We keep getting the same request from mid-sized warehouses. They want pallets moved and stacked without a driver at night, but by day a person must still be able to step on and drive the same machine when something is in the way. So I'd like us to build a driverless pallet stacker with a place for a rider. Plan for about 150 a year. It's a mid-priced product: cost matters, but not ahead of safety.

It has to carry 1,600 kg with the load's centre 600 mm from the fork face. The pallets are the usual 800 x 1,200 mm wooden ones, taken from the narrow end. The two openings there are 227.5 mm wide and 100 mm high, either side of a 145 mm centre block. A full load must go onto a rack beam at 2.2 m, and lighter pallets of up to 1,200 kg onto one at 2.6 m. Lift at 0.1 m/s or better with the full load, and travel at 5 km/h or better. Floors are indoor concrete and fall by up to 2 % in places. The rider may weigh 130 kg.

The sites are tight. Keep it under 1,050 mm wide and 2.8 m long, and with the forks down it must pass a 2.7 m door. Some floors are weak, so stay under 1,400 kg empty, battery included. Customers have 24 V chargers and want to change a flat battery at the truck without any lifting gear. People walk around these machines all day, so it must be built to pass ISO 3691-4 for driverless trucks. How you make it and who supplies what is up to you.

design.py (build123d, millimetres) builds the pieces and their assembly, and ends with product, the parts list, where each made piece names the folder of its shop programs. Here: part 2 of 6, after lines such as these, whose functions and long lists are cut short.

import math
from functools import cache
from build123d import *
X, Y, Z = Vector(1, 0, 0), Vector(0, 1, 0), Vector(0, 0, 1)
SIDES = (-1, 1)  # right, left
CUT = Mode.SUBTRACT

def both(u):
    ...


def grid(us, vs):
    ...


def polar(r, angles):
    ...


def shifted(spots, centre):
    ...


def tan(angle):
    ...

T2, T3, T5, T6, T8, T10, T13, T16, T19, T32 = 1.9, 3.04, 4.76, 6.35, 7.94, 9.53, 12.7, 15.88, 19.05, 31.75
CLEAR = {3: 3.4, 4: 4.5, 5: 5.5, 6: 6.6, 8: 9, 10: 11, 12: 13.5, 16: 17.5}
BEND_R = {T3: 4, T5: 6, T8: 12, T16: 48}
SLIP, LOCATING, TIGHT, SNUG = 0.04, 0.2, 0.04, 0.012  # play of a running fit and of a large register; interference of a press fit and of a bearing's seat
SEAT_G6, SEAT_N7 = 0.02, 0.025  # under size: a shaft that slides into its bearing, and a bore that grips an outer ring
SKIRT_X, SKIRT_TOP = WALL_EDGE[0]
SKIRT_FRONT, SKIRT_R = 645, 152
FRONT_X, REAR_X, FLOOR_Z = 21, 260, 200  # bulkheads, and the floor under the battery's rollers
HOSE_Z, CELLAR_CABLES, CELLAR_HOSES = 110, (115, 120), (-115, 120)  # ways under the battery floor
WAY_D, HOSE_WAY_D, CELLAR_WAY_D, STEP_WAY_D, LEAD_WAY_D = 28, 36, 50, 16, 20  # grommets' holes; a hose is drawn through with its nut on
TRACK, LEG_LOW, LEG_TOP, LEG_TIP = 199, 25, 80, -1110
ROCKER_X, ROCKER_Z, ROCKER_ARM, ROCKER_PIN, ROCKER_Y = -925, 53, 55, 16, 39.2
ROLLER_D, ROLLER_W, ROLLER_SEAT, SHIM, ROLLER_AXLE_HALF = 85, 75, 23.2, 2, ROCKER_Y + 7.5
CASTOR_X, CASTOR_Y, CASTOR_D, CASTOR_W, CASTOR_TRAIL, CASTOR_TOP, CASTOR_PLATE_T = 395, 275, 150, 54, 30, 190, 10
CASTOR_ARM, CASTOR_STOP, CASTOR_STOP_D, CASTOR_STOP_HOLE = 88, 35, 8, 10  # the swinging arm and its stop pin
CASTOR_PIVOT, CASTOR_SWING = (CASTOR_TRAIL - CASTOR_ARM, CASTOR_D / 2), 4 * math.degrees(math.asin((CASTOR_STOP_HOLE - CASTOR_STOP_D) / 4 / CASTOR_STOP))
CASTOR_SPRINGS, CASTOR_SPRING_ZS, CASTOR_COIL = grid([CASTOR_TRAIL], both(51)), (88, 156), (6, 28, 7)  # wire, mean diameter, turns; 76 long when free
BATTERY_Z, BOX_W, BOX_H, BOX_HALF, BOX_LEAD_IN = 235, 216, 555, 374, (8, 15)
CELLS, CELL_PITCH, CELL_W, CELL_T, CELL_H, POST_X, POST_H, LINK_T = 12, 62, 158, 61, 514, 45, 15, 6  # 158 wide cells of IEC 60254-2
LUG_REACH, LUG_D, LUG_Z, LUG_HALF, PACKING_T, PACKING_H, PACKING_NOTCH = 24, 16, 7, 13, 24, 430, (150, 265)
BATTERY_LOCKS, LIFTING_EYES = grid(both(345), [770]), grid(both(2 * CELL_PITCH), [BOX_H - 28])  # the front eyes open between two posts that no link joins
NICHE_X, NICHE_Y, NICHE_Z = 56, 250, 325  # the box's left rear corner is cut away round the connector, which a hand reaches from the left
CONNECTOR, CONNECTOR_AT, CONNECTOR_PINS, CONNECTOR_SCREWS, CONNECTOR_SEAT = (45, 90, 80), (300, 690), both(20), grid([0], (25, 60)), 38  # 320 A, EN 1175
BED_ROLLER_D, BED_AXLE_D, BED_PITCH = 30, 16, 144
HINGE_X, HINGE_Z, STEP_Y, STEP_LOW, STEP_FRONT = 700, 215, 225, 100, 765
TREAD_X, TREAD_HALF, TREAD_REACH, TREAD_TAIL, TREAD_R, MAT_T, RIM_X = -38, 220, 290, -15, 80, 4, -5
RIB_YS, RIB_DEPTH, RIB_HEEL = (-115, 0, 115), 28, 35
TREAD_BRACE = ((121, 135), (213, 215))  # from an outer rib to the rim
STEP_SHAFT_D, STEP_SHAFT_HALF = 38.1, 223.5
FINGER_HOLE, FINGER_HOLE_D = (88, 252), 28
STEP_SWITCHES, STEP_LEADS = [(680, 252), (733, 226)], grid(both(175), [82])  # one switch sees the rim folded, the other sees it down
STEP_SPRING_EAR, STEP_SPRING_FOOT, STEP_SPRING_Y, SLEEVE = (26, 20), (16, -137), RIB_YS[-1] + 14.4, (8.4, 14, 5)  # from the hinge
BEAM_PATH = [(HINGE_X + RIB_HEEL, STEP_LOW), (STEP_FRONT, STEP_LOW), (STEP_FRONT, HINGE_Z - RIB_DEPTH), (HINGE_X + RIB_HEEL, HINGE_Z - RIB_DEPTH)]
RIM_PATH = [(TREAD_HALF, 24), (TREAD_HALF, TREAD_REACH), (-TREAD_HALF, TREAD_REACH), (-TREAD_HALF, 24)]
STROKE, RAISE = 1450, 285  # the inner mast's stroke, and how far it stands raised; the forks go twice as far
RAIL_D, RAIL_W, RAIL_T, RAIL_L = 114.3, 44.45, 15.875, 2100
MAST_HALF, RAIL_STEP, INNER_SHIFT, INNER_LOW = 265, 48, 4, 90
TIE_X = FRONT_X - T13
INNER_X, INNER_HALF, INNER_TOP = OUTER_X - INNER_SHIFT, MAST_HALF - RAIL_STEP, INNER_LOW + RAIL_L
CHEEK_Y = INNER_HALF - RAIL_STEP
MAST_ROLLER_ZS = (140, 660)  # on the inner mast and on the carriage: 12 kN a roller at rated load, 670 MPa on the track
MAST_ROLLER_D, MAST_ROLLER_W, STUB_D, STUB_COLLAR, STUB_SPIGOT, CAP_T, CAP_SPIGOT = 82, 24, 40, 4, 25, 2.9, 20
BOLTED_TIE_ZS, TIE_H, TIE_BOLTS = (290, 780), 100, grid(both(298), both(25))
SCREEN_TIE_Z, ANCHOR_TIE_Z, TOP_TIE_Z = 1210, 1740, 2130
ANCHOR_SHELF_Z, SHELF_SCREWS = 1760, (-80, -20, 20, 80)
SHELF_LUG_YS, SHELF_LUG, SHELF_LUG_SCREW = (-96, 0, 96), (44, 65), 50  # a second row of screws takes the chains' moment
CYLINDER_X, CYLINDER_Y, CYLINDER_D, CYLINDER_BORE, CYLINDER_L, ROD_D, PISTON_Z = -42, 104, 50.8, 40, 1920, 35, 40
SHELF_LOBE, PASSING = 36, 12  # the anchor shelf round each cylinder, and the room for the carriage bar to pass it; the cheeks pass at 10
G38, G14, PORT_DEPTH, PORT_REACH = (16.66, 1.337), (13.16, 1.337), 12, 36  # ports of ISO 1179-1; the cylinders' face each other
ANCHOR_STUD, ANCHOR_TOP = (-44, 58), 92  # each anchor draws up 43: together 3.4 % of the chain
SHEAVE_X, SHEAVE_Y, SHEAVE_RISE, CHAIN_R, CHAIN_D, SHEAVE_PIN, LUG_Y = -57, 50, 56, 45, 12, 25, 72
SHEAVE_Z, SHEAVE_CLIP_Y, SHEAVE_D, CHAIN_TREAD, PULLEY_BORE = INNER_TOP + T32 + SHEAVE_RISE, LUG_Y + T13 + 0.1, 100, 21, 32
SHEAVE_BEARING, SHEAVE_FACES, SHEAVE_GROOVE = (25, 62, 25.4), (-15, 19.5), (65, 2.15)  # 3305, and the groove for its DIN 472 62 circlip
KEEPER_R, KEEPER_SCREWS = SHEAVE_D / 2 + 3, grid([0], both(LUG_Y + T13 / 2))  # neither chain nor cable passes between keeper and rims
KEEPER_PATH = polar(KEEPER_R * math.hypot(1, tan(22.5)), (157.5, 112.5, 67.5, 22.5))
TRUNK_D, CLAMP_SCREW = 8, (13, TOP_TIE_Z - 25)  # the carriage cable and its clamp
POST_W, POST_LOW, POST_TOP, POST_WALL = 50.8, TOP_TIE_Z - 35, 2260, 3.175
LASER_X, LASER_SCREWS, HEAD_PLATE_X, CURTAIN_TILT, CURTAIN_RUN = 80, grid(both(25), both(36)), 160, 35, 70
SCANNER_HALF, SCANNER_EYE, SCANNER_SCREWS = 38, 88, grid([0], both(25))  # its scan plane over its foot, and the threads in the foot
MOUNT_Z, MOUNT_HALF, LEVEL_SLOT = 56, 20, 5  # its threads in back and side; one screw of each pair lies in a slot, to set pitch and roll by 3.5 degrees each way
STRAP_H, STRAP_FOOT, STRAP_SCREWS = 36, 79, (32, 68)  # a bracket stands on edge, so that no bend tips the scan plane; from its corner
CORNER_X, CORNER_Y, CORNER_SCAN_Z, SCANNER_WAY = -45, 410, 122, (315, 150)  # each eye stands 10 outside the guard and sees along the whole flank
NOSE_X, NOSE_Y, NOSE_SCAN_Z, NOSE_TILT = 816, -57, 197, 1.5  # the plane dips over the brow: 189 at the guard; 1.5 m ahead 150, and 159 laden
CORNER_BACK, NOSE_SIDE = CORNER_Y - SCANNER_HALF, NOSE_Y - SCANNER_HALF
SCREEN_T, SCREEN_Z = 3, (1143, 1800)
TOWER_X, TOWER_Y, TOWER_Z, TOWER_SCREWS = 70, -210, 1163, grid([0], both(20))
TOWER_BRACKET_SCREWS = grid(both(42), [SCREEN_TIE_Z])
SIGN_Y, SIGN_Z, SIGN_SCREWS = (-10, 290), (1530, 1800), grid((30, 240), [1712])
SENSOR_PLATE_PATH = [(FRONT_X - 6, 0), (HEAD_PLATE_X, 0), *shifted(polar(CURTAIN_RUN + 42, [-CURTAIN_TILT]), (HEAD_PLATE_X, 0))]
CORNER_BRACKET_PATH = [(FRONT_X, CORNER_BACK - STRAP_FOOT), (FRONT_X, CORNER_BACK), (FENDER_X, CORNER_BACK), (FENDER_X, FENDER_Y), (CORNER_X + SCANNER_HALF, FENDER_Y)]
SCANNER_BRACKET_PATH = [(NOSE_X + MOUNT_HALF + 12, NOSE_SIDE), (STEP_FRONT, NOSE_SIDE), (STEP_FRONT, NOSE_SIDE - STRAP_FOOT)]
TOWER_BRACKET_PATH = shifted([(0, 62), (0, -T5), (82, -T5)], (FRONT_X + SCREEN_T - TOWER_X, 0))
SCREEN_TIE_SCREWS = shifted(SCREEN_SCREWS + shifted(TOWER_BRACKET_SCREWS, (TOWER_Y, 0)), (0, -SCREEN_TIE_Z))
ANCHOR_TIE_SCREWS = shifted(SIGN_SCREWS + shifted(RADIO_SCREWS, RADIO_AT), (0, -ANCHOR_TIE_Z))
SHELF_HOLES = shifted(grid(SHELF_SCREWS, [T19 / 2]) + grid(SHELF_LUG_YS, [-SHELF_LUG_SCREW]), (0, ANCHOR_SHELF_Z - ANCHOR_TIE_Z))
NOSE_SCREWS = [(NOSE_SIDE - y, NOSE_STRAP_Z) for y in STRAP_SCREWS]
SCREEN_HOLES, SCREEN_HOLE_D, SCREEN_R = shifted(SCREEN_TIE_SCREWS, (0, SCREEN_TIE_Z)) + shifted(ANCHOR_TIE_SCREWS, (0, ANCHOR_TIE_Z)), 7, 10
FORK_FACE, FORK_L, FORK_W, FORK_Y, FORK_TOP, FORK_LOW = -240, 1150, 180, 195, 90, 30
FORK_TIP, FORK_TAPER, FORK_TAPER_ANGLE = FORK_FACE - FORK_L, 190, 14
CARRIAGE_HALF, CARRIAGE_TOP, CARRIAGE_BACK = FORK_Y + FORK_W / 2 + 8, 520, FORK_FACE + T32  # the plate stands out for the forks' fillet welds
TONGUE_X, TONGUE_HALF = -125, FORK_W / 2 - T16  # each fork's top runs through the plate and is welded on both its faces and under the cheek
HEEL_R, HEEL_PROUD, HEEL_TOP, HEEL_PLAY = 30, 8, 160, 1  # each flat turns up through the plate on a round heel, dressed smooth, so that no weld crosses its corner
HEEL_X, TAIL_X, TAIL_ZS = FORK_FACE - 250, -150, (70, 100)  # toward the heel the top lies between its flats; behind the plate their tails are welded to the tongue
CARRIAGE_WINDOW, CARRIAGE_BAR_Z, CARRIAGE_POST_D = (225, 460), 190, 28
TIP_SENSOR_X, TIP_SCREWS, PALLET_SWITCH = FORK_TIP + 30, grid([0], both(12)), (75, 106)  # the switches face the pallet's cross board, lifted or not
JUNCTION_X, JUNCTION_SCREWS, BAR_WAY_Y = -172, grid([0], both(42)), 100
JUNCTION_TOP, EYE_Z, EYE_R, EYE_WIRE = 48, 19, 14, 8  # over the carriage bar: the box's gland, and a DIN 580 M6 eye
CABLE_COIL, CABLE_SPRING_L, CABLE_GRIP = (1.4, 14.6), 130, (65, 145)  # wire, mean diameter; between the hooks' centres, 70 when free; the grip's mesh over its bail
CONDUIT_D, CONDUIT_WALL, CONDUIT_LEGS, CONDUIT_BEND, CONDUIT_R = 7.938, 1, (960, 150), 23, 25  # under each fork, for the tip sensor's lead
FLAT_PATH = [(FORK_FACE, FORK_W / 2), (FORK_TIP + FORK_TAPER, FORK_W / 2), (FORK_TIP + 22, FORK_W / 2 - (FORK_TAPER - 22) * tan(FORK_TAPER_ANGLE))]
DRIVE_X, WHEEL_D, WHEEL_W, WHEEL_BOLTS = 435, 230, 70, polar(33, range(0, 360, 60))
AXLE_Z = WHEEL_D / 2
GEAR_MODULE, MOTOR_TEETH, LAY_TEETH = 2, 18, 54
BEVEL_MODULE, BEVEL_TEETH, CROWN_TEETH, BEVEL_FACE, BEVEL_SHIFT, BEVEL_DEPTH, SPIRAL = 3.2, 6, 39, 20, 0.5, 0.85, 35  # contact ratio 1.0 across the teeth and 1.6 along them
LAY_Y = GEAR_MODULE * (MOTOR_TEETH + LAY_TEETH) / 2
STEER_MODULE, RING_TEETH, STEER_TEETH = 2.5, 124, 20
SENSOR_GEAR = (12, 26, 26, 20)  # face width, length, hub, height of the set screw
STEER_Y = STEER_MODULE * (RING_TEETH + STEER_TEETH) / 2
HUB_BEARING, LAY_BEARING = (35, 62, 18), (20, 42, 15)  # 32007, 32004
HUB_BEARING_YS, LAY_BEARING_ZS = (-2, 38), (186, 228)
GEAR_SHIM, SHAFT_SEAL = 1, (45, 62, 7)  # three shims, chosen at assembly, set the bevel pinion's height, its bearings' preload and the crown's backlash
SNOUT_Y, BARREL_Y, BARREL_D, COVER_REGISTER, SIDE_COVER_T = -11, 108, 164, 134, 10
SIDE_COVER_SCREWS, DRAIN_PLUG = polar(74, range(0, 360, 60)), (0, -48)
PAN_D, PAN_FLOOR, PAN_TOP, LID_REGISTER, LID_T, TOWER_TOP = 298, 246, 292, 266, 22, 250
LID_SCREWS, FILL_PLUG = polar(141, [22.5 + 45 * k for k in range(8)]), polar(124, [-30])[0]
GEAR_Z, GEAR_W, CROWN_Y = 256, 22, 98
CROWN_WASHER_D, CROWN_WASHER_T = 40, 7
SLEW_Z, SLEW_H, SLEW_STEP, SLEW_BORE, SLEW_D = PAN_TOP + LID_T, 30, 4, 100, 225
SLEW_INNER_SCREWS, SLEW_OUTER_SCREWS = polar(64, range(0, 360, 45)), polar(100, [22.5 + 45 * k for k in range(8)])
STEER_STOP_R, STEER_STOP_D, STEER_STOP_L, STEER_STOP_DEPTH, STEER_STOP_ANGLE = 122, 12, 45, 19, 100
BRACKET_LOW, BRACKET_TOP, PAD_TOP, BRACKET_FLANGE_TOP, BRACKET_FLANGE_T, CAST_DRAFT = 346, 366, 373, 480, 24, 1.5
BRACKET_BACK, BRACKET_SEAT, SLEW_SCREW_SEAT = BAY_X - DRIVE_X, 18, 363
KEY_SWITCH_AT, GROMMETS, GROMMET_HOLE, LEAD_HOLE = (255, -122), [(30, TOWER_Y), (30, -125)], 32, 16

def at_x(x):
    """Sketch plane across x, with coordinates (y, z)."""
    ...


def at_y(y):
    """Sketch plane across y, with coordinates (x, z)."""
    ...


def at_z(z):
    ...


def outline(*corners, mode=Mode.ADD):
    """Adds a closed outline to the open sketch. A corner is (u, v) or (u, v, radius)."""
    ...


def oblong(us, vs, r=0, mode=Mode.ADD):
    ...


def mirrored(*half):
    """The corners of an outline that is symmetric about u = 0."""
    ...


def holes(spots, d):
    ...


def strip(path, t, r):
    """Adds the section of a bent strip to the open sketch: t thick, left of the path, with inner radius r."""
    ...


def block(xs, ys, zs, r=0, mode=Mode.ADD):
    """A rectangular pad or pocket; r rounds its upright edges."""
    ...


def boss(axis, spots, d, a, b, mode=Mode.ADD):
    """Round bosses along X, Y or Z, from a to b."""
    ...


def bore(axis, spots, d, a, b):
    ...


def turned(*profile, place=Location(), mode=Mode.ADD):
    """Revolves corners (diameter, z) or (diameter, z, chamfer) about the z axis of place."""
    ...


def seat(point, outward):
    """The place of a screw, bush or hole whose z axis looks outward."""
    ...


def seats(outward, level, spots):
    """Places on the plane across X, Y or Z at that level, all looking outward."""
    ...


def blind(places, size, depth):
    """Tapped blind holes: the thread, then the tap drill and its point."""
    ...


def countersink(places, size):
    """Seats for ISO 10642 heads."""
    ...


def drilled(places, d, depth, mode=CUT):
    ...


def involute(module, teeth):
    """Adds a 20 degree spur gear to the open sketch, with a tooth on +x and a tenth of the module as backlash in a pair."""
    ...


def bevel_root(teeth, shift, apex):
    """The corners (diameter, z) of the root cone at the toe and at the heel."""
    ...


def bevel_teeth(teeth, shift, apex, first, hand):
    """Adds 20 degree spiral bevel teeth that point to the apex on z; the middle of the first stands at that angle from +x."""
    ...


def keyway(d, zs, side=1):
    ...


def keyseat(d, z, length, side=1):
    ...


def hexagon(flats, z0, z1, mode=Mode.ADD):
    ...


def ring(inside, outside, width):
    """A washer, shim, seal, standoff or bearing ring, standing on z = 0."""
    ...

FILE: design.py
def make_castor_fork():
    (x, z), seat_z, inside = CASTOR_PIVOT, CASTOR_SPRING_ZS[1], CASTOR_W / 2 + 6.4
    with BuildPart() as fork:
        with BuildSketch(at_y(0)):
            outline((-45, seat_z), (5, seat_z), (-8, z - 16, 10), (x - 16, z - 16, 14), (x - 16, 110, 20))
            holes(shifted(polar(CASTOR_STOP, [CASTOR_SWING / 2]), CASTOR_PIVOT), CASTOR_STOP_HOLE)
        extrude(amount=inside + 6, both=True)
        block(both(100), both(inside), (0, seat_z), mode=CUT)
        boss(Y, [CASTOR_PIVOT], 16, -inside - 8, inside + 8)
        block((-48, CASTOR_TRAIL + 19), both(70), (seat_z, 166), 16)
        block(both(100), both(CASTOR_W / 2 + 2), (seat_z, 164), mode=CUT)
        boss(Z, CASTOR_SPRINGS, 20, seat_z, seat_z - 6)
        boss(Z, [(0, 0)], 94, 164, CASTOR_TOP - CASTOR_PLATE_T - 0.1)
        turned((0, 160), (44.2, 160), (44.2, 170.1), (30.1, 170.1), (30.1, CASTOR_TOP), (0, CASTOR_TOP), mode=CUT)
    return fork.part


def make_castor_arm():  # its springs press it on its stop with 1.6 kN; then the wheel gives 5, so that the drive wheel keeps its load, and props a leaning truck solidly
    (x, z), seat_z, inside = CASTOR_PIVOT, CASTOR_SPRING_ZS[0], CASTOR_W / 2 + 0.2
    with BuildPart() as arm:
        with BuildSketch(at_y(0)):
            oblong((x - 14, CASTOR_TRAIL + 19), (z - 14, seat_z), 10)
        extrude(amount=inside + 6, both=True)
        block((CASTOR_TRAIL - 19, CASTOR_TRAIL + 19), both(70), (seat_z - 9, seat_z), 12)
        boss(Y, [(x + CASTOR_STOP, z)], CASTOR_STOP_D, -inside - 12, inside + 12)
        block((x + 11, 100), both(inside), (0, 100), mode=CUT)
        boss(Y, [(CASTOR_TRAIL, z)], 20, -inside - 10, inside + 10)
        boss(Z, CASTOR_SPRINGS, 20, seat_z, seat_z + 6)
        bore(Y, [CASTOR_PIVOT], 16.1, -CASTOR_W, CASTOR_W)
    return arm.part


def make_castor_spring():
    (wire, mean, turns), length = CASTOR_COIL, CASTOR_SPRING_ZS[1] - CASTOR_SPRING_ZS[0]
    with BuildPart() as spring:
        with BuildLine() as coil:
            Helix(length / turns, length, mean / 2)
        with BuildSketch(Plane(coil.line @ 0, z_dir=coil.line % 0)):
            Circle(wire / 2)
        sweep(path=coil.line, is_frenet=True)
        block(both(mean), both(mean), (0, length), mode=Mode.INTERSECT)
    return spring.part


def make_castor_wheel():
    end = CASTOR_W / 2
    with BuildPart() as wheel:
        turned((20.1, -end), (50, -end), (56, -8), (108, -8), (114, -end), (CASTOR_D, -end, 3), (CASTOR_D, end, 3), (114, end), (108, 8), (56, 8), (50, end), (20.1, end))
    return wheel.part


# ---- Battery
def make_battery_wall():
    with BuildPart() as wall:
        with BuildSketch(at_x(0)):
            oblong(both(BOX_HALF), (T5, BOX_H))
            holes(LIFTING_EYES, 25)
            holes(shifted(BATTERY_LOCKS, (0, -BATTERY_Z)), 15)
        extrude(amount=T5 / 2, both=True)
    return wall.part


def make_battery_rear_wall():
    with BuildPart() as wall:
        with BuildSketch(at_x(0)):
            outline((-BOX_HALF, T5), (BOX_HALF, T5), (BOX_HALF, NICHE_Z), (NICHE_Y, NICHE_Z, 12), (NICHE_Y, BOX_H, 8), (-BOX_HALF, BOX_H))
            holes(LIFTING_EYES, 25)
        extrude(amount=T5 / 2, both=True)
    return wall.part


def make_battery_bottom():  # its nose leads the box in between the bulkheads
    (inset, nose), end = BOX_LEAD_IN, BOX_HALF + T5
    with BuildPart() as bottom:
        with BuildSketch():
            outline(*mirrored((BOX_W / 2, -BOX_HALF), (BOX_W / 2, end), (BOX_W / 2 - inset, end + nose, 4)))
        extrude(amount=T5)
    return bottom.part


def make_battery_side_panel():
    with BuildPart() as panel:
        with BuildSketch(at_y(0)):
            outline(*mirrored((BOX_W / 2, 0), (BOX_W / 2, BOX_H + 11, 12)))
        extrude(amount=T8 / 2, both=True)
    return panel.part


def make_battery_end_plate():  # its notch lets in the hand, and the air for charging
    with BuildPart() as plate:
        with BuildSketch(at_y(0)):
            outline((-BOX_W / 2, T5), (BOX_W / 2, T5), (BOX_W / 2, NICHE_Z), (NICHE_X, NICHE_Z, 12), (NICHE_X, BOX_H, 8), (-BOX_W / 2, BOX_H))
        extrude(amount=T5 / 2, both=True)
    return plate.part


def make_bed_axle():
    return ring(10.5, BED_AXLE_D, REAR_X - FRONT_X - T19)


def make_bed_roller():
    length = REAR_X - FRONT_X - T19
    with BuildPart() as roller:
        turned((BED_AXLE_D + 0.1, 0.5), (BED_ROLLER_D, 0.5, 1), (BED_ROLLER_D, length - 0.5, 1), (BED_AXLE_D + 0.1, length - 0.5))
    return roller.part


def make_battery_socket():
    depth, width, height = CONNECTOR
    with BuildPart() as socket:
        block((-depth, 0), both(width / 2), (0, height), 4)
        bore(Z, grid([-depth / 2], CONNECTOR_PINS), 10, 0, 32)
        bore(X, CONNECTOR_SCREWS, CLEAR[6], -depth, 0)
        bore(X, CONNECTOR_SCREWS, 11, -depth, -CONNECTOR_SEAT)
    return socket.part


def make_battery_plug():  # pulled down by its grip
    depth, width, height = CONNECTOR
    with BuildPart() as plug:
        block((-depth, -0.5), both(width / 2), (-height, 0), 4)
        boss(Z, grid([-depth / 2], CONNECTOR_PINS), 10 + TIGHT, 0, 30)
        with BuildSketch(at_x(-depth / 2)):
            oblong((0, width), (2 - height, -2), 12)
            oblong((width / 2 + 2, width - 12), (12 - height, -12), 8, CUT)
        extrude(amount=7, both=True)
    return plug.part


def make_cell():
    with BuildPart() as cell:
        block(both(CELL_W / 2), both(CELL_T / 2), (0, CELL_H), 4)
        boss(Z, grid(both(POST_X), [0]), 24, CELL_H, CELL_H + POST_H)
        bore(Z, grid(both(POST_X), [0]), 10, CELL_H - 3, CELL_H + POST_H)
        boss(Z, [(0, 0)], 28, CELL_H, CELL_H + 10)  # relief valve
    return cell.part


def make_packing_board():
    half, (notch_y, notch_z) = CELLS * CELL_PITCH / 2 - 6, PACKING_NOTCH
    with BuildPart() as packing:
        block(both(PACKING_T / 2), both(half), (0, PACKING_H))
        chamfer(packing.edges().filter_by(Axis.Y).group_by(Axis.Z)[0], 7)
        block(both(PACKING_T), (notch_y, half), (notch_z, PACKING_H), mode=CUT)  # sawn out for the plug and its leads
    return packing.part


def make_cell_link():
    with BuildPart() as link:
        with BuildSketch():
            SlotCenterToCenter(CELL_PITCH, 26, rotation=90)
            holes(grid([0], both(CELL_PITCH / 2)), CLEAR[10])
        extrude(amount=LINK_T)
    return link.part


def make_pole_screw():  # its head is moulded over and seals on the link's sheath: no live metal lies bare
    with BuildPart() as screw:
        turned((0, -20), (10, -20, 1), (10, 0), (24, 0), (24, 3), (0, 3))
        hexagon(19, 3, 11)
    return screw.part


def make_battery_lug():
    with BuildPart() as lug:
        block((-LUG_HALF, LUG_REACH), both(LUG_HALF - 1), (0, LINK_T), 4)
        boss(Y, [(LUG_REACH, LUG_Z)], LUG_D, -LUG_HALF, LUG_HALF)
        bore(Z, [(0, 0)], CLEAR[10], 0, LINK_T)
    return lug.part


# ---- Platform, drawn folded about its hinge
def make_step_cheek():
    top = HINGE_Z - RIB_DEPTH + 6
    with BuildPart() as cheek:
        with BuildSketch(at_y(0)):
            outline((SKIRT_FRONT, STEP_LOW - 6), (STEP_FRONT + 5, STEP_LOW - 6, 12), (STEP_FRONT + 5, top, 10), (HINGE_X + 49, top + 10, 10), (HINGE_X + 47, 242, 16), (HINGE_X + 4, 274, 20), (660, 274, 12), (SKIRT_FRONT, SKIRT_TOP - 8))
            holes([(HINGE_X, HINGE_Z)], 18)
            holes(STEP_SWITCHES, 12)
        extrude(amount=T10 / 2, both=True)
    return cheek.part


def make_step_beam():
    with BuildPart() as beam:
        with BuildSketch(at_y(0)):
            strip(BEAM_PATH, T5, BEND_R[T5])
        extrude(amount=STEP_Y, both=True)
        bore(X, NOSE_SCREWS, 6, STEP_FRONT - T5, STEP_FRONT)
    return beam.part


def make_spring_lug():
    (x, z), beam = STEP_SPRING_FOOT, STEP_LOW - HINGE_Z
    with BuildPart() as lug:
        with BuildSketch(at_y(0)):
            outline((RIB_HEEL, beam), (RIB_HEEL + 19, beam), (x + 10, z - 11, 10), (x - 11, z - 11, 10), (x - 11, z + 11, 10), (x + 8, z + 11, 6))
            holes([STEP_SPRING_FOOT], 6)
        extrude(amount=T8 / 2, both=True)
    return lug.part


def make_towing_eye():
    with BuildPart() as eye:
        with BuildSketch(at_y(0)):
            outline((0, 74), (0, 10), (8, -22, 10), (44, -22, 18), (44, 24, 20), (12, 74))
            holes([(23, 2)], 18)
        extrude(amount=T10 / 2, both=True)
    return eye.part


def tread_outline(inset):
    outline(*mirrored((TREAD_HALF - inset, TREAD_TAIL + inset, 5), (TREAD_HALF - inset, TREAD_REACH - inset, TREAD_R - inset)))
    holes([FINGER_HOLE], FINGER_HOLE_D)


def make_tread():
    with BuildPart() as tread:
        with BuildSketch(at_x(0)):
            tread_outline(0)
        extrude(amount=T5)
    return tread.part


def make_tread_mat():
    with BuildPart() as mat:
        with BuildSketch(at_x(0)):
            tread_outline(6)
        extrude(amount=-MAT_T)
    return mat.part


def make_tread_rim():
    with BuildPart() as rim:
        with BuildSketch(at_x(TREAD_X + T5)):
            strip(RIM_PATH, T5, TREAD_R - T5)
        extrude(amount=RIM_X - TREAD_X - T5)
    return rim.part


def make_tread_rib():
    back, end, (x, z) = TREAD_X + T5, TREAD_REACH - T5, STEP_SPRING_EAR
    ear = [(RIB_DEPTH, z - 12), (x + 9, z - 5, 6), (x + 9, z + 5, 6), (RIB_DEPTH, z + 12)]
    with BuildPart() as rib:
        with BuildSketch(at_y(0)):
            outline((back, TREAD_TAIL), (-18, -32, 12), (RIB_HEEL, -35, 2), (RIB_HEEL, -22), (RIB_DEPTH, -15), *ear, (RIB_DEPTH, 90, 100), (RIM_X - 3, end), (back, end))
            holes([(0, 0)], STEP_SHAFT_D + 0.3)
            holes([STEP_SPRING_EAR], 6)
        extrude(amount=T8 / 2, both=True)
    return rib.part


def make_tread_brace():
    with BuildPart() as brace:
        block((TREAD_X + T5, RIM_X), both(T5 / 2), (0, math.dist(*TREAD_BRACE)))
    return brace.part


def make_platform_shaft():
    with BuildPart() as shaft:
        boss(Y, [(0, 0)], STEP_SHAFT_D, -STEP_SHAFT_HALF, STEP_SHAFT_HALF)
        blind([seat(Y * s * STEP_SHAFT_HALF, Y * s) for s in SIDES], 12, 22)
    return shaft.part


# ---- Mast
def channel():
    """A mast rail: its back lies on y = 0 and its flanges point to +y."""
    with BuildSketch() as section:
        oblong(both(RAIL_D / 2), (0, RAIL_W))
        oblong(both(RAIL_D / 2 - RAIL_T), (RAIL_T, RAIL_W), mode=CUT)
    extrude(section.sketch, RAIL_L)


def make_outer_rail():
    with BuildPart() as rail:
        channel()
    return rail.part


def inner_rail(shift):
    with BuildPart() as rail:
        channel()
        bore(Y, [(shift, z - INNER_LOW) for z in MAST_ROLLER_ZS], STUB_SPIGOT, 0, RAIL_T)
    return rail.part


def make_inner_rail_right():
    return inner_rail(INNER_SHIFT)


def make_inner_rail_left():
    return inner_rail(-INNER_SHIFT)


def make_bolted_tie():
    with BuildPart() as tie:
        with BuildSketch(at_x(0)):
            RectangleRounded(2 * TIE_BOLTS[-1][0] + 44, TIE_H, 10)
            holes(TIE_BOLTS, CLEAR[12])
        extrude(amount=T13)
    return tie.part


def make_screen_tie():
    with BuildPart() as tie:
        with BuildSketch(at_x(0)):
            Rectangle(2 * MAST_HALF, TIE_H - 20)
            holes(SCREEN_TIE_SCREWS, 6)
        extrude(amount=T13)
    return tie.part


def make_anchor_tie():
    with BuildPart() as tie:
        with BuildSketch(at_x(0)):
            Rectangle(2 * MAST_HALF, TIE_H)
            holes(ANCHOR_TIE_SCREWS, 6)
            holes(SHELF_HOLES, CLEAR[10])
        extrude(amount=T13)
        countersink(seats(X, T13, SHELF_HOLES), 10)
    return tie.part


def make_top_tie():
    with BuildPart() as tie:
        block((0, T13), both(MAST_HALF), both(TIE_H / 2))
        bore(X, shifted([CLAMP_SCREW], (0, -TOP_TIE_Z)), 6, 0, T13)
    return tie.part


def make_cable_clamp():
    with BuildPart() as clamp:
        block((SHEAVE_X + CHAIN_R - 9, TIE_X), (-9, 22), (CLAMP_SCREW[1] - 15, CLAMP_SCREW[1] + 15), 3)
        bore(Z, [(SHEAVE_X + CHAIN_R, 0)], TRUNK_D, TOP_TIE_Z - TIE_H, TOP_TIE_Z)
        bore(X, [CLAMP_SCREW], CLEAR[6], SHEAVE_X, TIE_X)
    return clamp.part


def make_anchor_shelf():
    front = CYLINDER_X - SHELF_LOBE
    half = [(TIE_X, CYLINDER_Y + SHELF_LOBE, 0), (front, CYLINDER_Y + SHELF_LOBE, 30), (front, SHEAVE_Y + 32, 20), (front + PASSING, SHEAVE_Y + 32 - PASSING, 10)]
    with BuildPart() as shelf:
        with BuildSketch():
            outline(*half, *[(x, -y, r) for x, y, r in reversed(half)])
            holes(grid([CYLINDER_X], both(CYLINDER_Y)), CYLINDER_D + 0.4)
            holes(grid([SHEAVE_X + CHAIN_R], both(SHEAVE_Y)), CLEAR[16])
        extrude(amount=T19)
        blind(seats(X, TIE_X, grid(SHELF_SCREWS, [T19 / 2])), 10, 20)
    return shelf.part


def make_shelf_lug():
    with BuildPart() as lug:
        with BuildSketch(at_x(0)):
            outline(*mirrored((SHELF_LUG[0] / 2, -SHELF_LUG[1], 8), (SHELF_LUG[0] / 2, 0)))
            holes([(0, -SHELF_LUG_SCREW)], 10)
        extrude(amount=-T19)
    return lug.part


def make_inner_tie():
    with BuildPart() as tie:
        block((-T16, 0), both(INNER_HALF - RAIL_W), both(TIE_H / 2))
    return tie.part


def make_crosshead():
    with BuildPart() as head:
        with BuildSketch():
            oblong((INNER_X - RAIL_D / 2, INNER_X + RAIL_D / 2), both(INNER_HALF))
            for s in SIDES:  # the chains and the carriage cable pass in these notches
                oblong(sorted((SHEAVE_X + s * (CHAIN_R - 9), SHEAVE_X + s * 90)), both(LUG_Y - 4), 8, CUT)
            holes(grid([CYLINDER_X], both(CYLINDER_Y)), CLEAR[12])
        extrude(amount=T32)
    return head.part


def make_sheave_lug():
    with BuildPart() as lug:
        with BuildSketch(at_y(0)):
            outline(*mirrored((44, -SHEAVE_RISE), (18, KEEPER_R, 3)))
            holes([(0, 0)], SHEAVE_PIN)
        extrude(amount=T13 / 2, both=True)
        blind([Pos(0, 0, KEEPER_R)], 6, 14)
    return lug.part


def make_chain_keeper():  # a hood over both sheaves and the cable pulley
    with BuildPart() as keeper:
        with BuildSketch(at_y(0)):
            strip(KEEPER_PATH, T3, BEND_R[T3])
        extrude(amount=LUG_Y + T13 + 4, both=True)
        bore(Z, KEEPER_SCREWS, CLEAR[6], KEEPER_R, KEEPER_R + T3)
    return keeper.part


def make_sheave_pin():
    d, face = SHEAVE_PIN - SLIP, SHEAVE_CLIP_Y
    end = [(d, face), (23.9, face), (23.9, face + 1.5), (d, face + 1.5), (d, face + 6, 1), (0, face + 6)]  # groove for a DIN 471 25 circlip
    with BuildPart() as pin:
        turned(*end, *[(d, -z, *edge) for d, z, *edge in reversed(end)])
    return pin.part


def make_sheave():
    tread, half, seat_d, side, (inner, outer) = 2 * CHAIN_R - CHAIN_D, CHAIN_TREAD / 2, SHEAVE_BEARING[1] - SEAT_N7, SHEAVE_BEARING[2] / 2, SHEAVE_FACES
    with BuildPart() as sheave:
        turned((56, inner), (SHEAVE_D, inner, 1), (SHEAVE_D, -half), (tread, -half), (tread, half), (SHEAVE_D, half), (SHEAVE_D, outer, 1), (seat_d, outer, 0.8), (seat_d, -side), (56, -side))
        bore(Z, [(0, 0)], SHEAVE_GROOVE[0], side, side + SHEAVE_GROOVE[1])
    return sheave.part


def spacer(inside, outside, length):
    with BuildPart() as part:
        turned((inside, 0, 0.3), (outside, 0, 0.3), (outside, length, 0.3), (inside, length, 0.3))
    return part.part


def make_sheave_spacer():
    return spacer(SHEAVE_PIN, 34, LUG_Y - SHEAVE_Y - SHEAVE_BEARING[2] / 2 - 0.1)


def make_pulley_sleeve():
    return spacer(SHEAVE_PIN, PULLEY_BORE - 0.2, 2 * SHEAVE_Y - SHEAVE_BEARING[2])


def make_cable_pulley():
    end, tread, half = SHEAVE_Y - SHEAVE_BEARING[2] / 2 - 0.2, 2 * CHAIN_R - TRUNK_D, TRUNK_D / 2 + 0.5
    with BuildPart() as pulley:
        side = [(tread, half), (SHEAVE_D, half), (SHEAVE_D, 10, 1), (42, 10), (42, end, 1), (PULLEY_BORE, end, 0.5)]
        turned(*side, *[(d, -z, *edge) for d, z, *edge in reversed(side)])
    return pulley.part


def make_roller_stub():
    end, spigot = STUB_COLLAR + MAST_ROLLER_W, STUB_SPIGOT - 0.2
    with BuildPart() as stub:
        turned((0, -10), (spigot, -10, 1), (spigot, 0), (53, 0), (53, STUB_COLLAR, 0.5), (STUB_D + SNUG, STUB_COLLAR), (STUB_D + SNUG, end, 0.8), (CAP_SPIGOT, end, 0.5), (CAP_SPIGOT, end - 12), (0, end - 12))
    return stub.part


def make_thrust_cap():  # retains the roller and guides sideways on the rail's web
    with BuildPart() as cap:
        turned((0, -10), (CAP_SPIGOT + TIGHT, -10, 0.8), (CAP_SPIGOT + TIGHT, 0), (50, 0), (50, CAP_T, 1.5), (0, CAP_T))
    return cap.part


def make_cylinder_barrel():
    with BuildPart() as barrel:
        boss(Z, [(0, 0)], CYLINDER_D, 0, CYLINDER_L)
        boss(X, [(0, HOSE_Z - LEG_TOP)], 28, 0, PORT_REACH)  # G3/8 port with the burst valve
        bore(X, [(0, HOSE_Z - LEG_TOP)], G38[0], PORT_REACH - PORT_DEPTH - 2, PORT_REACH)
        bore(Z, [(0, 0)], CYLINDER_BORE, PISTON_Z, 2 * PISTON_Z + STROKE)
        bore(Z, [(0, 0)], ROD_D + 0.1, PISTON_Z, CYLINDER_L)
        bore(Z, [(0, 0)], 12, 0, 22)
    return barrel.part


def make_cylinder_rod():
    top = INNER_TOP - LEG_TOP
    with BuildPart() as rod:
        turned((0, PISTON_Z), (CYLINDER_BORE - 0.1, PISTON_Z), (CYLINDER_BORE - 0.1, 2 * PISTON_Z), (ROD_D, 2 * PISTON_Z), (ROD_D, top), (12, top), (12, top - 26), (0, top - 26))
    return rod.part


def make_chain_anchor():
    with BuildPart() as anchor:
        boss(Z, [(0, 0)], 16, *ANCHOR_STUD)
        block(both(9), both(11), (ANCHOR_STUD[1], ANCHOR_TOP))
        bore(Y, [(0, ANCHOR_TOP - 10)], 6, -11, 11)
    return anchor.part


def make_sensor_post():
    with BuildPart() as post:
        block(both(POST_W / 2), both(POST_W / 2), (0, POST_TOP - POST_LOW), 2 * POST_WALL)
        block(both(POST_W / 2 - POST_WALL), both(POST_W / 2 - POST_WALL), (0, POST_TOP - POST_LOW), POST_WALL, CUT)
    return post.part


CURTAIN = Plane((HEAD_PLATE_X, 0, POST_TOP), x_dir=(1, 0, -tan(CURTAIN_TILT)), z_dir=(tan(CURTAIN_TILT), 0, 1)).location * Pos(CURTAIN_RUN, 0, 0)

def make_sensor_plate():
    with BuildPart() as plate:
        with BuildSketch(at_y(0)):
            strip(SENSOR_PLATE_PATH, T5, BEND_R[T5])
        extrude(amount=55, both=True)
        bore(Z, shifted(LASER_SCREWS, (LASER_X, 0)), CLEAR[5], 0, T5)
        bore(Z, [(FRONT_X + POST_W / 2, 0)], 24, 0, T5)
        drilled([Pos(0, 0, -POST_TOP) * CURTAIN * Pos(x, y, T5) for x, y in SCANNER_SCREWS], CLEAR[5], T5 + 1)
    return plate.part


def levelling_holes(plane, pivot, slot, d):
    """A hole to turn about and an upright slot, through a bracket's leg."""
    with BuildSketch(plane) as pair:
        with Locations((pivot, 0)):
            Circle(d / 2)
        with Locations((slot, 0)):
            SlotCenterToCenter(LEVEL_SLOT, d, rotation=90)
    extrude(pair.sketch, T5, both=True, mode=CUT)


def make_scanner_bracket():  # on the step beam, between two ribs of the platform
    with BuildPart() as bracket:
        with BuildSketch():
            strip(SCANNER_BRACKET_PATH, T5, BEND_R[T5])
        extrude(amount=STRAP_H / 2, both=True)
        levelling_holes(at_x(STEP_FRONT), *[NOSE_SIDE - y for y in STRAP_SCREWS], CLEAR[6])
        levelling_holes(at_y(NOSE_SIDE), *[NOSE_X + x for x in both(MOUNT_HALF)], CLEAR[5])
    return bracket.part


def make_corner_bracket():
    with BuildPart() as bracket:
        with BuildSketch():
            strip(CORNER_BRACKET_PATH, T5, BEND_R[T5])
        extrude(amount=STRAP_H / 2, both=True)
        levelling_holes(at_x(FRONT_X), *[CORNER_BACK - y for y in STRAP_SCREWS], CLEAR[6])
        levelling_holes(at_y(CORNER_BACK), *[CORNER_X + x for x in both(MOUNT_HALF)], CLEAR[5])
    return bracket.part


def make_tower_bracket():
    back = TOWER_BRACKET_PATH[0][0]
    with BuildPart() as bracket:
        with BuildSketch(at_y(0)):
            strip(TOWER_BRACKET_PATH, T5, BEND_R[T5])
        extrude(amount=54, both=True)
        bore(Z, TOWER_SCREWS, CLEAR[5], -T5, 0)
        bore(Z, [(0, 0)], LEAD_HOLE, -T5, 0)
        bore(X, shifted(TOWER_BRACKET_SCREWS, (0, -TOWER_Z)), CLEAR[6], back, back + T5)
    return bracket.part


def make_mast_screen():
    with BuildPart() as screen:
        with BuildSketch(at_x(0)):
            oblong(both(MAST_HALF), SCREEN_Z, SCREEN_R)
            holes(SCREEN_HOLES, SCREEN_HOLE_D)
        extrude(amount=SCREEN_T)
    return screen.part


def make_sign_plate():
    with BuildPart() as sign:
        with BuildSketch(at_x(0)):
            oblong(SIGN_Y, SIGN_Z, 6)
            holes(SIGN_SCREWS, CLEAR[6])
        extrude(amount=T2)
    return sign.part


# ---- Carriage and forks
def make_carriage_plate():
    slot, step = (FORK_Y - FORK_W / 2 - HEEL_PLAY, FORK_Y - TONGUE_HALF + HEEL_PLAY), (FORK_Y + TONGUE_HALF - HEEL_PLAY, CARRIAGE_HALF)  # for a fork's inner and outer heel
    with BuildPart() as plate:
        with BuildSketch(at_x(0)):
            outline(*mirrored((CARRIAGE_HALF, FORK_LOW), (CARRIAGE_HALF, CARRIAGE_TOP, 12)))
            oblong(both(CHEEK_Y - T19 - 16), CARRIAGE_WINDOW, 25, CUT)
            for s in SIDES:
                oblong(sorted((s * (CHEEK_Y + 16), s * (CARRIAGE_HALF - 48))), CARRIAGE_WINDOW, 20, CUT)
                oblong([s * FORK_Y + y for y in both(TONGUE_HALF)], (0, FORK_TOP), mode=CUT)  # straddles the leg and the fork's tongue
                for ys in (slot, step):
                    oblong([s * y for y in ys], (0, HEEL_TOP), mode=CUT)
            holes(grid(both(PALLET_SWITCH[0]), PALLET_SWITCH[1:]), 18)
        extrude(amount=T32)
    return plate.part


def make_carriage_post():  # stands on the outer flat's tail
    with BuildPart() as post:
        with BuildSketch(at_y(0)):
            outline((0, HEEL_TOP), (CARRIAGE_POST_D, HEEL_TOP), (CARRIAGE_POST_D, CARRIAGE_TOP - 12, 8), (0, CARRIAGE_TOP - 12))
        extrude(amount=T16 / 2, both=True)
    return post.part


def make_carriage_cheek():
    front, back, top = INNER_X - 45, INNER_X + 36, MAST_ROLLER_ZS[1] + 45  # at full lift its top stays 35 under the crosshead
    with BuildPart() as cheek:
        with BuildSketch(at_y(0)):
            outline((CARRIAGE_BACK, FORK_TOP), (back, FORK_TOP, 10), (back, top, 10), (front, top, 20), (front, 540, 60), (CARRIAGE_BACK, 405))
            holes(grid([INNER_X], MAST_ROLLER_ZS), STUB_SPIGOT)
        extrude(amount=T19 / 2, both=True)
    return cheek.part


def make_carriage_bar():  # its edge follows the anchor shelf's
    edge = CYLINDER_X - SHELF_LOBE - PASSING
    half = [(CARRIAGE_BACK, CHEEK_Y - T19, 0), (edge, CHEEK_Y - T19, 0), (edge, SHEAVE_Y + 26, 10), (edge + 10, SHEAVE_Y + 16, 10)]
    with BuildPart() as bar:
        with BuildSketch():
            outline(*half, *[(x, -y, r) for x, y, r in reversed(half)])
            holes([(SHEAVE_X - CHAIN_R, 0)], 6)
            holes(grid([SHEAVE_X - CHAIN_R], both(SHEAVE_Y)), CLEAR[16])
            holes(grid([JUNCTION_X], both(BAR_WAY_Y)), WAY_D)
            holes(shifted(JUNCTION_SCREWS, (JUNCTION_X, 0)), 5)
        extrude(amount=T19)
    return bar.part


def make_eye_bolt():
    with BuildPart() as bolt:
        turned((0, -13), (6, -13, 0.6), (6, 0), (20, 0), (17, 6), (0, 6))
        with Locations(seat(Z * EYE_Z, X)):
            Torus(EYE_R, EYE_WIRE / 2)
    return bolt.part


def make_cable_spring():  # pulls the carriage cable with 25 N, and follows 35 of stretch or slack
    wire, mean = CABLE_COIL
    with BuildPart() as spring:
        turned((mean - wire, 3), (mean + wire, 3), (mean + wire, CABLE_SPRING_L - 3), (mean - wire, CABLE_SPRING_L - 3))
        with Locations(*seats(Y, 0, [(0, 0), (0, CABLE_SPRING_L)])):
            Torus(mean / 2, wire / 2)
    return spring.part


def make_cable_grip():  # a wire mesh that closes on the cable when its bail is pulled
    with BuildPart() as grip:
        with BuildSketch(at_x(0)):
            outline(*mirrored((7, 0, 6), (7, CABLE_GRIP[0] + 10)))
            outline(*mirrored((5, 2, 4), (5, CABLE_GRIP[0] + 10)), mode=CUT)
        extrude(amount=1, both=True)
        boss(Z, [(0, 0)], TRUNK_D + 4, *CABLE_GRIP)
        bore(Z, [(0, 0)], TRUNK_D, *CABLE_GRIP)
    return grip.part


def make_fork_top():
    half, knee = FORK_W / 2, FORK_TIP + FORK_TAPER
    tip = half - FORK_TAPER * tan(FORK_TAPER_ANGLE)
    screws = shifted(TIP_SCREWS, (TIP_SENSOR_X, 0))
    with BuildPart() as top:
        with BuildSketch():
            outline((HEEL_X, -half), (HEEL_X, half), (knee, half, BEND_R[T16] + T16), (FORK_TIP, tip, 20), (FORK_TIP, -tip, 20), (knee, -half, BEND_R[T16] + T16))
            oblong((HEEL_X - 20, TONGUE_X), both(TONGUE_HALF), 8)
            oblong([ROCKER_X + x for x in both(ROCKER_ARM + 35)], both(ROLLER_W / 2 + 12), 25, CUT)  # the load rollers stand in this window
            holes(screws, CLEAR[4])
        extrude(amount=-T8)
        countersink(seats(Z, 0, screws), 4)
    return top.part


def make_fork_flat_left():
    (knee, half), top = FLAT_PATH[1], FORK_TOP - T8
    shank, back = FORK_FACE - HEEL_PROUD, CARRIAGE_BACK + CARRIAGE_POST_D
    with BuildPart() as flat:
        with BuildSketch(at_z(FORK_LOW)):
            strip(FLAT_PATH, T16, BEND_R[T16])
        extrude(amount=top - FORK_LOW)
        with BuildSketch(at_y(half)):
            outline((HEEL_X, FORK_LOW), (back, FORK_LOW), *grid([TAIL_X], TAIL_ZS), (back, HEEL_TOP), (shank, HEEL_TOP), (shank, FORK_TOP, HEEL_R), (HEEL_X, FORK_TOP))
        extrude(amount=T16)
        with BuildSketch(Plane((knee, half, 0), x_dir=(1, tan(FORK_TAPER_ANGLE), 0), z_dir=(tan(FORK_TAPER_ANGLE), -1, 0))):
            outline((-20, FORK_LOW), (-FORK_TAPER, FORK_LOW + 34), (-FORK_TAPER, FORK_LOW))
        extrude(amount=2 * T16, both=True, mode=CUT)
    return flat.part


def make_fork_flat_right():
    with BuildPart() as flat:
        add(mirror(make_fork_flat_left(), Plane.XZ, mode=Mode.PRIVATE))
    return flat.part


CONDUIT_KNEE = -X * (CONDUIT_LEGS[0] + CONDUIT_R * tan(CONDUIT_BEND / 2))
CONDUIT_WAY = -X.rotate(Axis.Z, -CONDUIT_BEND)


def make_fork_conduit():  # stitch-welded into the corner of the top and the inner flat
    with BuildPart() as conduit:
        with BuildLine() as path:
            FilletPolyline((0, 0, 0), CONDUIT_KNEE, CONDUIT_KNEE + CONDUIT_WAY * (CONDUIT_LEGS[1] + CONDUIT_R * tan(CONDUIT_BEND / 2)), radius=CONDUIT_R)
        with BuildSketch(at_x(0)):
            Circle(CONDUIT_D / 2)
            Circle(CONDUIT_D / 2 - CONDUIT_WALL, mode=CUT)
        sweep(path=path.wire())
    return conduit.part


# ---- Drive unit
AXLE = Pos(0, 0, AXLE_Z) * Rot(-90, 0, 0)  # z along the wheel's axis, from the wheel to the side cover
LAYSHAFT = Pos(0, LAY_Y, 0)
CHAMBER_D, PAN_INSIDE, CORE_STOCK, NECK_FLANGES = 130, 262, 6, ((46, 128), (100, 98))


def rounded(*profile, place=Location()):
    """Revolves corners (radius, z) or (radius, z, fillet) about the z axis of place."""
    with BuildSketch(Plane.XZ) as half:
        outline(*profile)
    revolve(place * half.sketch, Axis(place))


def roof(ridge, outward):
    """Trims the open part to two faces that fall away from the parting, x = 0, by the casting draft."""
    for s in SIDES:
        split(bisect_by=Plane(ridge, z_dir=outward + X * (s * tan(CAST_DRAFT))), keep=Keep.BOTTOM)


def gear_case_outside(stock):
    """The gear case as cast, parted on x = 0, with stock on its two flanges."""
    pan, barrel, rise = PAN_D / 2, BARREL_D / 2, tan(CAST_DRAFT) * bool(stock)
    with BuildPart() as bowl:
        boss(Z, [(0, 0)], PAN_D, PAN_FLOOR - 15, PAN_TOP + stock + pan * rise)
        roof(Z * (PAN_FLOOR - 11), -Z)
        fillet(bowl.edges().filter_by(GeomType.ELLIPSE), 9)
        if stock:
            roof(Z * (PAN_TOP + stock + pan * rise), Z)
    with BuildPart() as case:
        rounded((0, SNOUT_Y - 1), (40, SNOUT_Y - 1), (40, 37, 5), (barrel, 43, 6), (barrel, BARREL_Y + stock + barrel * rise), (0, BARREL_Y + stock + barrel * rise), place=AXLE)
        roof(Y * (SNOUT_Y - 0.5), -Y)
        if stock:
            roof(Y * (BARREL_Y + stock + barrel * rise), Y)
        rounded((0, AXLE_Z + 55), (30, AXLE_Z + 55), (31, PAN_FLOOR - 12, 5), (44, PAN_FLOOR - 8), (44, PAN_FLOOR - 4), (0, PAN_FLOOR - 4), place=LAYSHAFT)
        for (y, reach), s in grid(NECK_FLANGES, SIDES):  # two flanges make the neck an H, which takes the wheel's pull and its side force to the pan
            for x, half, low in ((0, 7, AXLE_Z + 35), (60, 5.4, AXLE_Z + 35), (reach, 4, PAN_FLOOR - 7)):
                with BuildSketch(at_x(s * x)):
                    oblong((y - half, y + half), (low, PAN_FLOOR - 2))
            loft(ruled=True)
        add(bowl.part)
    return case.part


def gear_case_inside(stock):
    """The room that the core leaves, with its three prints; stock is what stays on the faces of the two bearing bosses."""
    hub, lay = (HUB_BEARING[1] - CORE_STOCK) / 2, (LAY_BEARING[1] - CORE_STOCK) / 2
    boss_y, boss_z = HUB_BEARING_YS[1] + HUB_BEARING[2] + stock, TOWER_TOP + stock
    with BuildPart() as room:
        rounded((0, SNOUT_Y - 32), (hub, SNOUT_Y - 32), (hub, boss_y), (39, boss_y), (39, 51, 3), (CHAMBER_D / 2, 51, 5), (CHAMBER_D / 2, BARREL_Y + 34), (0, BARREL_Y + 34), place=AXLE)
        roof(Y * (BARREL_Y + 33), Y)
        roof(Y * (SNOUT_Y - 31), -Y)
        rounded((0, PAN_FLOOR), (PAN_INSIDE / 2, PAN_FLOOR + 3, 5), (PAN_INSIDE / 2, PAN_TOP + 40), (0, PAN_TOP + 40))
        roof(Z * (PAN_TOP + 39), Z)
        turned((0, PAN_FLOOR - 1), (76, PAN_FLOOR - 1), (60 - 3.2 * stock, boss_z), (0, boss_z), place=LAYSHAFT, mode=CUT)
        boss(Z, [(0, LAY_Y)], 2 * lay, AXLE_Z + 50, TOWER_TOP + 10)
    return room.part


def make_gear_case():
    hub, lay, clip = HUB_BEARING[1] - TIGHT, LAY_BEARING[1] - TIGHT, LAY_CLIP_Z
    with BuildPart() as case:
        add(gear_case_outside(0))
        add(gear_case_inside(0), mode=CUT)
        bore(Z, [(0, 0)], LID_REGISTER, PAN_TOP - 5, PAN_TOP)
        turned((0, LAY_SEAT_Z), (lay, LAY_SEAT_Z), (lay, TOWER_TOP - 0.8), (lay + 1.6, TOWER_TOP), (0, TOWER_TOP), place=LAYSHAFT, mode=CUT)
        bore(Z, [(0, LAY_Y)], 44.5, clip, clip + 1.85)  # DIN 472 42
        turned((0, -9), (COVER_REGISTER, -9), (COVER_REGISTER, -1.2), (COVER_REGISTER + 2.4, 0), (0, 0), place=AXLE * Pos(0, 0, BARREL_Y), mode=CUT)  # with a lead-in for the O-ring
        bore(Y, [(0, AXLE_Z)], hub, SNOUT_Y - 2, HUB_BEARING_YS[1] + HUB_BEARING[2] + 1)
        for y in HUB_CLIP_YS:  # DIN 472 62
            bore(Y, [(0, AXLE_Z)], 65, y, y + 2)
        blind(seats(Z, PAN_TOP, LID_SCREWS), 8, 20)
        blind(seats(Y, BARREL_Y, shifted(SIDE_COVER_SCREWS, (0, AXLE_Z))), 6, 13)
    return case.part


HUB_CLIP_YS = (HUB_BEARING_YS[0] + HUB_BEARING[2], HUB_BEARING_YS[1] - 2)
LAY_SEAT_Z, LAY_CLIP_Z, CROWN_HUB = LAY_BEARING_ZS[0] - GEAR_SHIM, LAY_BEARING_ZS[1] + LAY_BEARING[2] + GEAR_SHIM, HUB_BEARING_YS[1] + HUB_BEARING[2] + GEAR_SHIM
O_RING, O_RING_Z = (129, 3), -4
O_RING_ROOT = COVER_REGISTER - 1.6 * O_RING[1]


def make_side_cover():
    spigot, root = COVER_REGISTER - LOCATING, O_RING_ROOT
    with BuildPart() as cover:
        turned((0, 6), (50, 6), (50, -8), (spigot, -8, 0.8), (spigot, O_RING_Z - 2), (root, O_RING_Z - 2), (root, O_RING_Z + 2), (spigot, O_RING_Z + 2), (spigot, 0), (BARREL_D, 0), (BARREL_D, SIDE_COVER_T, 1), (0, SIDE_COVER_T))
        bore(Z, SIDE_COVER_SCREWS, CLEAR[6], 0, SIDE_COVER_T)
        bore(Z, [(DRAIN_PLUG[0], -DRAIN_PLUG[1])], 10, -8, SIDE_COVER_T)
    return cover.part


def make_o_ring():
    with BuildPart() as seal:
        Torus(sum(O_RING) / 2, O_RING[1] / 2)
    return seal.part


HUB_FACE, CROWN_KEY, LAY_KEY, MOTOR_KEY, STEER_KEY = -25, (77, 36), (262, 22), (269, 18), (303, 20)  # a key is (middle, length)


def make_wheel_shaft():
    inner, outer = HUB_BEARING_YS[0], HUB_BEARING_YS[1] + HUB_BEARING[2] - 1
    with BuildPart() as shaft:
        turned((0, HUB_FACE - 8), (40 - SLIP, HUB_FACE - 8, 1), (40 - SLIP, HUB_FACE), (88, HUB_FACE, 1), (88, SNOUT_Y - 2, 1), (45, SNOUT_Y - 2), (45, inner, 1), (35 + SNUG, inner), (35 + SNUG, outer, 0.8), (30 - SLIP, outer), (30 - SLIP, CROWN_Y - 1, 0.8), (0, CROWN_Y - 1))
        for s in SIDES:
            keyseat(30, *CROWN_KEY, s)
        bore(Z, WHEEL_BOLTS, 10, HUB_FACE, SNOUT_Y - 2)
        blind([Pos(0, 0, CROWN_Y - 1)], 10, 23)
    return shaft.part


def make_hub_spacer():  # faced to length at assembly: it sets the bearings' preload
    return spacer(35.5, 42, HUB_BEARING_YS[1] - HUB_BEARING_YS[0] - HUB_BEARING[2])


def make_wheel_rim():
    side = WHEEL_W / 2
    with BuildPart() as rim:
        turned((40, -side), (110, -side), (172, -side + 6), (178, -side), (194, -side), (194, side), (178, side), (174, HUB_FACE + 6), (110, HUB_FACE), (40, HUB_FACE))
        bore(Z, WHEEL_BOLTS, CLEAR[10], -side, HUB_FACE)
    return rim.part


def make_wheel_tyre():
    side = WHEEL_W / 2
    with BuildPart() as tyre:
        turned((194, -side), (WHEEL_D, -side, 4), (WHEEL_D, side, 4), (194, side))
    return tyre.part


def make_crown_wheel():
    (toe, heel), web = bevel_root(CROWN_TEETH, -BEVEL_SHIFT, LAY_Y), LAY_Y + 15
    with BuildPart() as crown:
        turned((30, CROWN_HUB), (44, CROWN_HUB), (44, web), (76, web), toe, heel, (heel[0], CROWN_Y), (30, CROWN_Y))
        bevel_teeth(CROWN_TEETH, -BEVEL_SHIFT, LAY_Y, 180 / CROWN_TEETH - 90, 1)
        for s in SIDES:
            keyway(30, (CROWN_HUB, CROWN_Y), s)
    return crown.part


def make_crown_washer():  # stands clear of the shaft's end and clamps crown wheel, cones and spacer against its shoulder
    return spacer(CLEAR[10], CROWN_WASHER_D, CROWN_WASHER_T)


def make_bevel_pinion():
    (toe, heel), top, collar = bevel_root(BEVEL_TEETH, BEVEL_SHIFT, AXLE_Z), GEAR_Z + GEAR_W - 1, LAY_BEARING_ZS[0]
    with BuildPart() as pinion:
        turned((0, toe[1]), toe, heel, (20, collar - 5.5), (26, collar - 3.5), (26, collar), (20, collar), (20, top, 0.5), (8, top), (8, top - 18), (0, top - 18))
        bevel_teeth(BEVEL_TEETH, BEVEL_SHIFT, AXLE_Z, 90, -1)
        keyseat(20, *LAY_KEY)
    return pinion.part


def make_layshaft_spacer():
    return spacer(20.5, 26.5, LAY_BEARING_ZS[1] - LAY_BEARING_ZS[0] - LAY_BEARING[2])


def gear_bore(d, z0, z1):
    turned((0, z0), (d + 1, z0), (d, z0 + 0.5), (d, z1 - 0.5), (d + 1, z1), (0, z1), mode=CUT)


def make_motor_pinion():
    with BuildPart() as pinion:
        with BuildSketch():
            involute(GEAR_MODULE, MOTOR_TEETH)
        extrude(amount=GEAR_W + 4)
        gear_bore(14, 0, GEAR_W + 4)
        keyway(14, (0, GEAR_W + 4))
    return pinion.part


LAY_HUB = LAY_BEARING_ZS[1] + LAY_BEARING[2] - GEAR_Z


def make_layshaft_gear():
    with BuildPart() as wheel:
        with BuildSketch():
            involute(GEAR_MODULE, LAY_TEETH)
        extrude(amount=GEAR_W)
        turned((0, LAY_HUB), (32, LAY_HUB, 2.5), (32, 0), (0, 0))
        gear_bore(20, LAY_HUB, GEAR_W)
        keyway(20, (LAY_HUB, GEAR_W))
    return wheel.part


def make_steering_pinion():
    with BuildPart() as pinion:
        with BuildSketch():
            involute(STEER_MODULE, STEER_TEETH)
        extrude(amount=LID_T + 4)
        gear_bore(20, 0, LID_T + 4)
        keyway(20, (0, LID_T + 4))
    return pinion.part


def make_sensor_gear():
    width, length, hub, screw = SENSOR_GEAR
    with BuildPart() as wheel:
        with BuildSketch():
            involute(STEER_MODULE, STEER_TEETH)
        extrude(amount=width)
        turned((0, width), (hub, width), (hub, length, 1), (0, length))
        gear_bore(10, 0, length)
        keyway(10, (0, length))
        bore(Y, [(0, screw)], 4, 0, hub / 2)
    return wheel.part


def make_ring_gear():
    """The gear case's lid, which carries the steering teeth. It is bedded in liquid gasket, above the oil."""
    spigot, pilot, tip, seal = LID_REGISTER - LOCATING, SLEW_BORE - SLIP, STEER_MODULE * (RING_TEETH + 2) + 1, INPUT_SEAL_Z - PAN_TOP
    with BuildPart() as lid:
        turned((48, -4, 0.8), (spigot, -4, 0.8), (spigot, 0), (tip, 0), (tip, LID_T), (pilot, LID_T), (pilot, LID_T + 2, 0.5), (SHAFT_SEAL[1] - TIGHT, LID_T + 2, 0.8), (SHAFT_SEAL[1] - TIGHT, seal), (48, seal))
        bore(Z, LID_SCREWS, CLEAR[8], 0, LID_T)
        bore(Z, [FILL_PLUG], 10, -4, LID_T)
        turned((0, 0), (STEER_STOP_D, 0), (STEER_STOP_D, -STEER_STOP_DEPTH), (0, -STEER_STOP_DEPTH - 0.3 * STEER_STOP_D), place=Pos(STEER_STOP_R, 0, LID_T), mode=CUT)
        blind(seats(Z, LID_T, SLEW_INNER_SCREWS), 8, 17)
        with BuildSketch(at_z(-LID_T)):
            involute(STEER_MODULE, RING_TEETH)
        extrude(amount=3 * LID_T, mode=Mode.INTERSECT)
    return lid.part


def make_slewing_ring_inner():
    with BuildPart() as race:
        turned((SLEW_BORE, 0), (160, 0), (160, 12), (170, 17), (160, 22), (160, SLEW_H), (SLEW_BORE, SLEW_H))
        bore(Z, SLEW_INNER_SCREWS, CLEAR[8], 0, SLEW_H)
        bore(Z, SLEW_INNER_SCREWS, 15, SLEW_H - 9, SLEW_H)
    return race.part


def make_slewing_ring_outer():
    top = SLEW_H + SLEW_STEP
    with BuildPart() as race:
        turned((160.2, SLEW_STEP), (SLEW_D, SLEW_STEP), (SLEW_D, top, 0.5), (160.2, top), (160.2, 22), (170.2, 17), (160.2, 12))
        bore(Z, SLEW_OUTER_SCREWS, 8, SLEW_STEP, top)
    return race.part


STEER_STOPS = polar(STEER_STOP_R, both(STEER_STOP_ANGLE))
SIDE_UNITS = grid([0], both(STEER_Y))
FILLER_D = 18  # passes the oil plug, its key and a funnel


def bracket_casting(stock):
    """The drive bracket as cast, parted at its underside, with stock on the underside, the back and the motor pad."""
    low, back, draft = BRACKET_LOW - stock, BRACKET_BACK - 6, tan(CAST_DRAFT)
    with BuildPart() as bracket:
        with BuildSketch(at_z(low)):
            grow = stock * draft
            outline(*[(x, s * (y + grow), *r) for s in SIDES for x, y, *r in [(back, 156), (-110, 156, 30), (-56, 240, 40), (58 + grow, 240, 40), (128 + grow, 70, 60)][::s]])
        extrude(amount=BRACKET_TOP - low, taper=CAST_DRAFT)
        with BuildSketch(at_z(BRACKET_TOP)):
            outline(*mirrored((48, -STEER_Y - 48, 26), (48, -85, 12), (85, -85, 14), (85, 85, 14), (48, 85, 12), (48, STEER_Y + 48, 26)))
        extrude(amount=PAD_TOP + stock - BRACKET_TOP, taper=5)
        fillet(bracket.faces().filter_by(Plane.XY).sort_by(Axis.Z)[1].inner_wires()[0].edges(), 3)
        with BuildSketch(at_z(BRACKET_TOP)):
            oblong((back + 1, BRACKET_BACK + BRACKET_FLANGE_T + 1), both(153))
        extrude(amount=BRACKET_FLANGE_TOP - BRACKET_TOP, taper=CAST_DRAFT)
        fillet(bracket.edges().sort_by_distance((BRACKET_BACK + BRACKET_FLANGE_T + 1, 0, BRACKET_TOP))[0], 6)
        for y in both(142):
            with BuildSketch(at_z(BRACKET_TOP)):
                oblong((BRACKET_BACK + 10, -62), (y - 8, y + 8))
            with BuildSketch(at_z(BRACKET_FLANGE_TOP - 12)):
                oblong((BRACKET_BACK + 10, BRACKET_BACK + BRACKET_FLANGE_T), (y - 5, y + 5))
            loft()
    return bracket.part
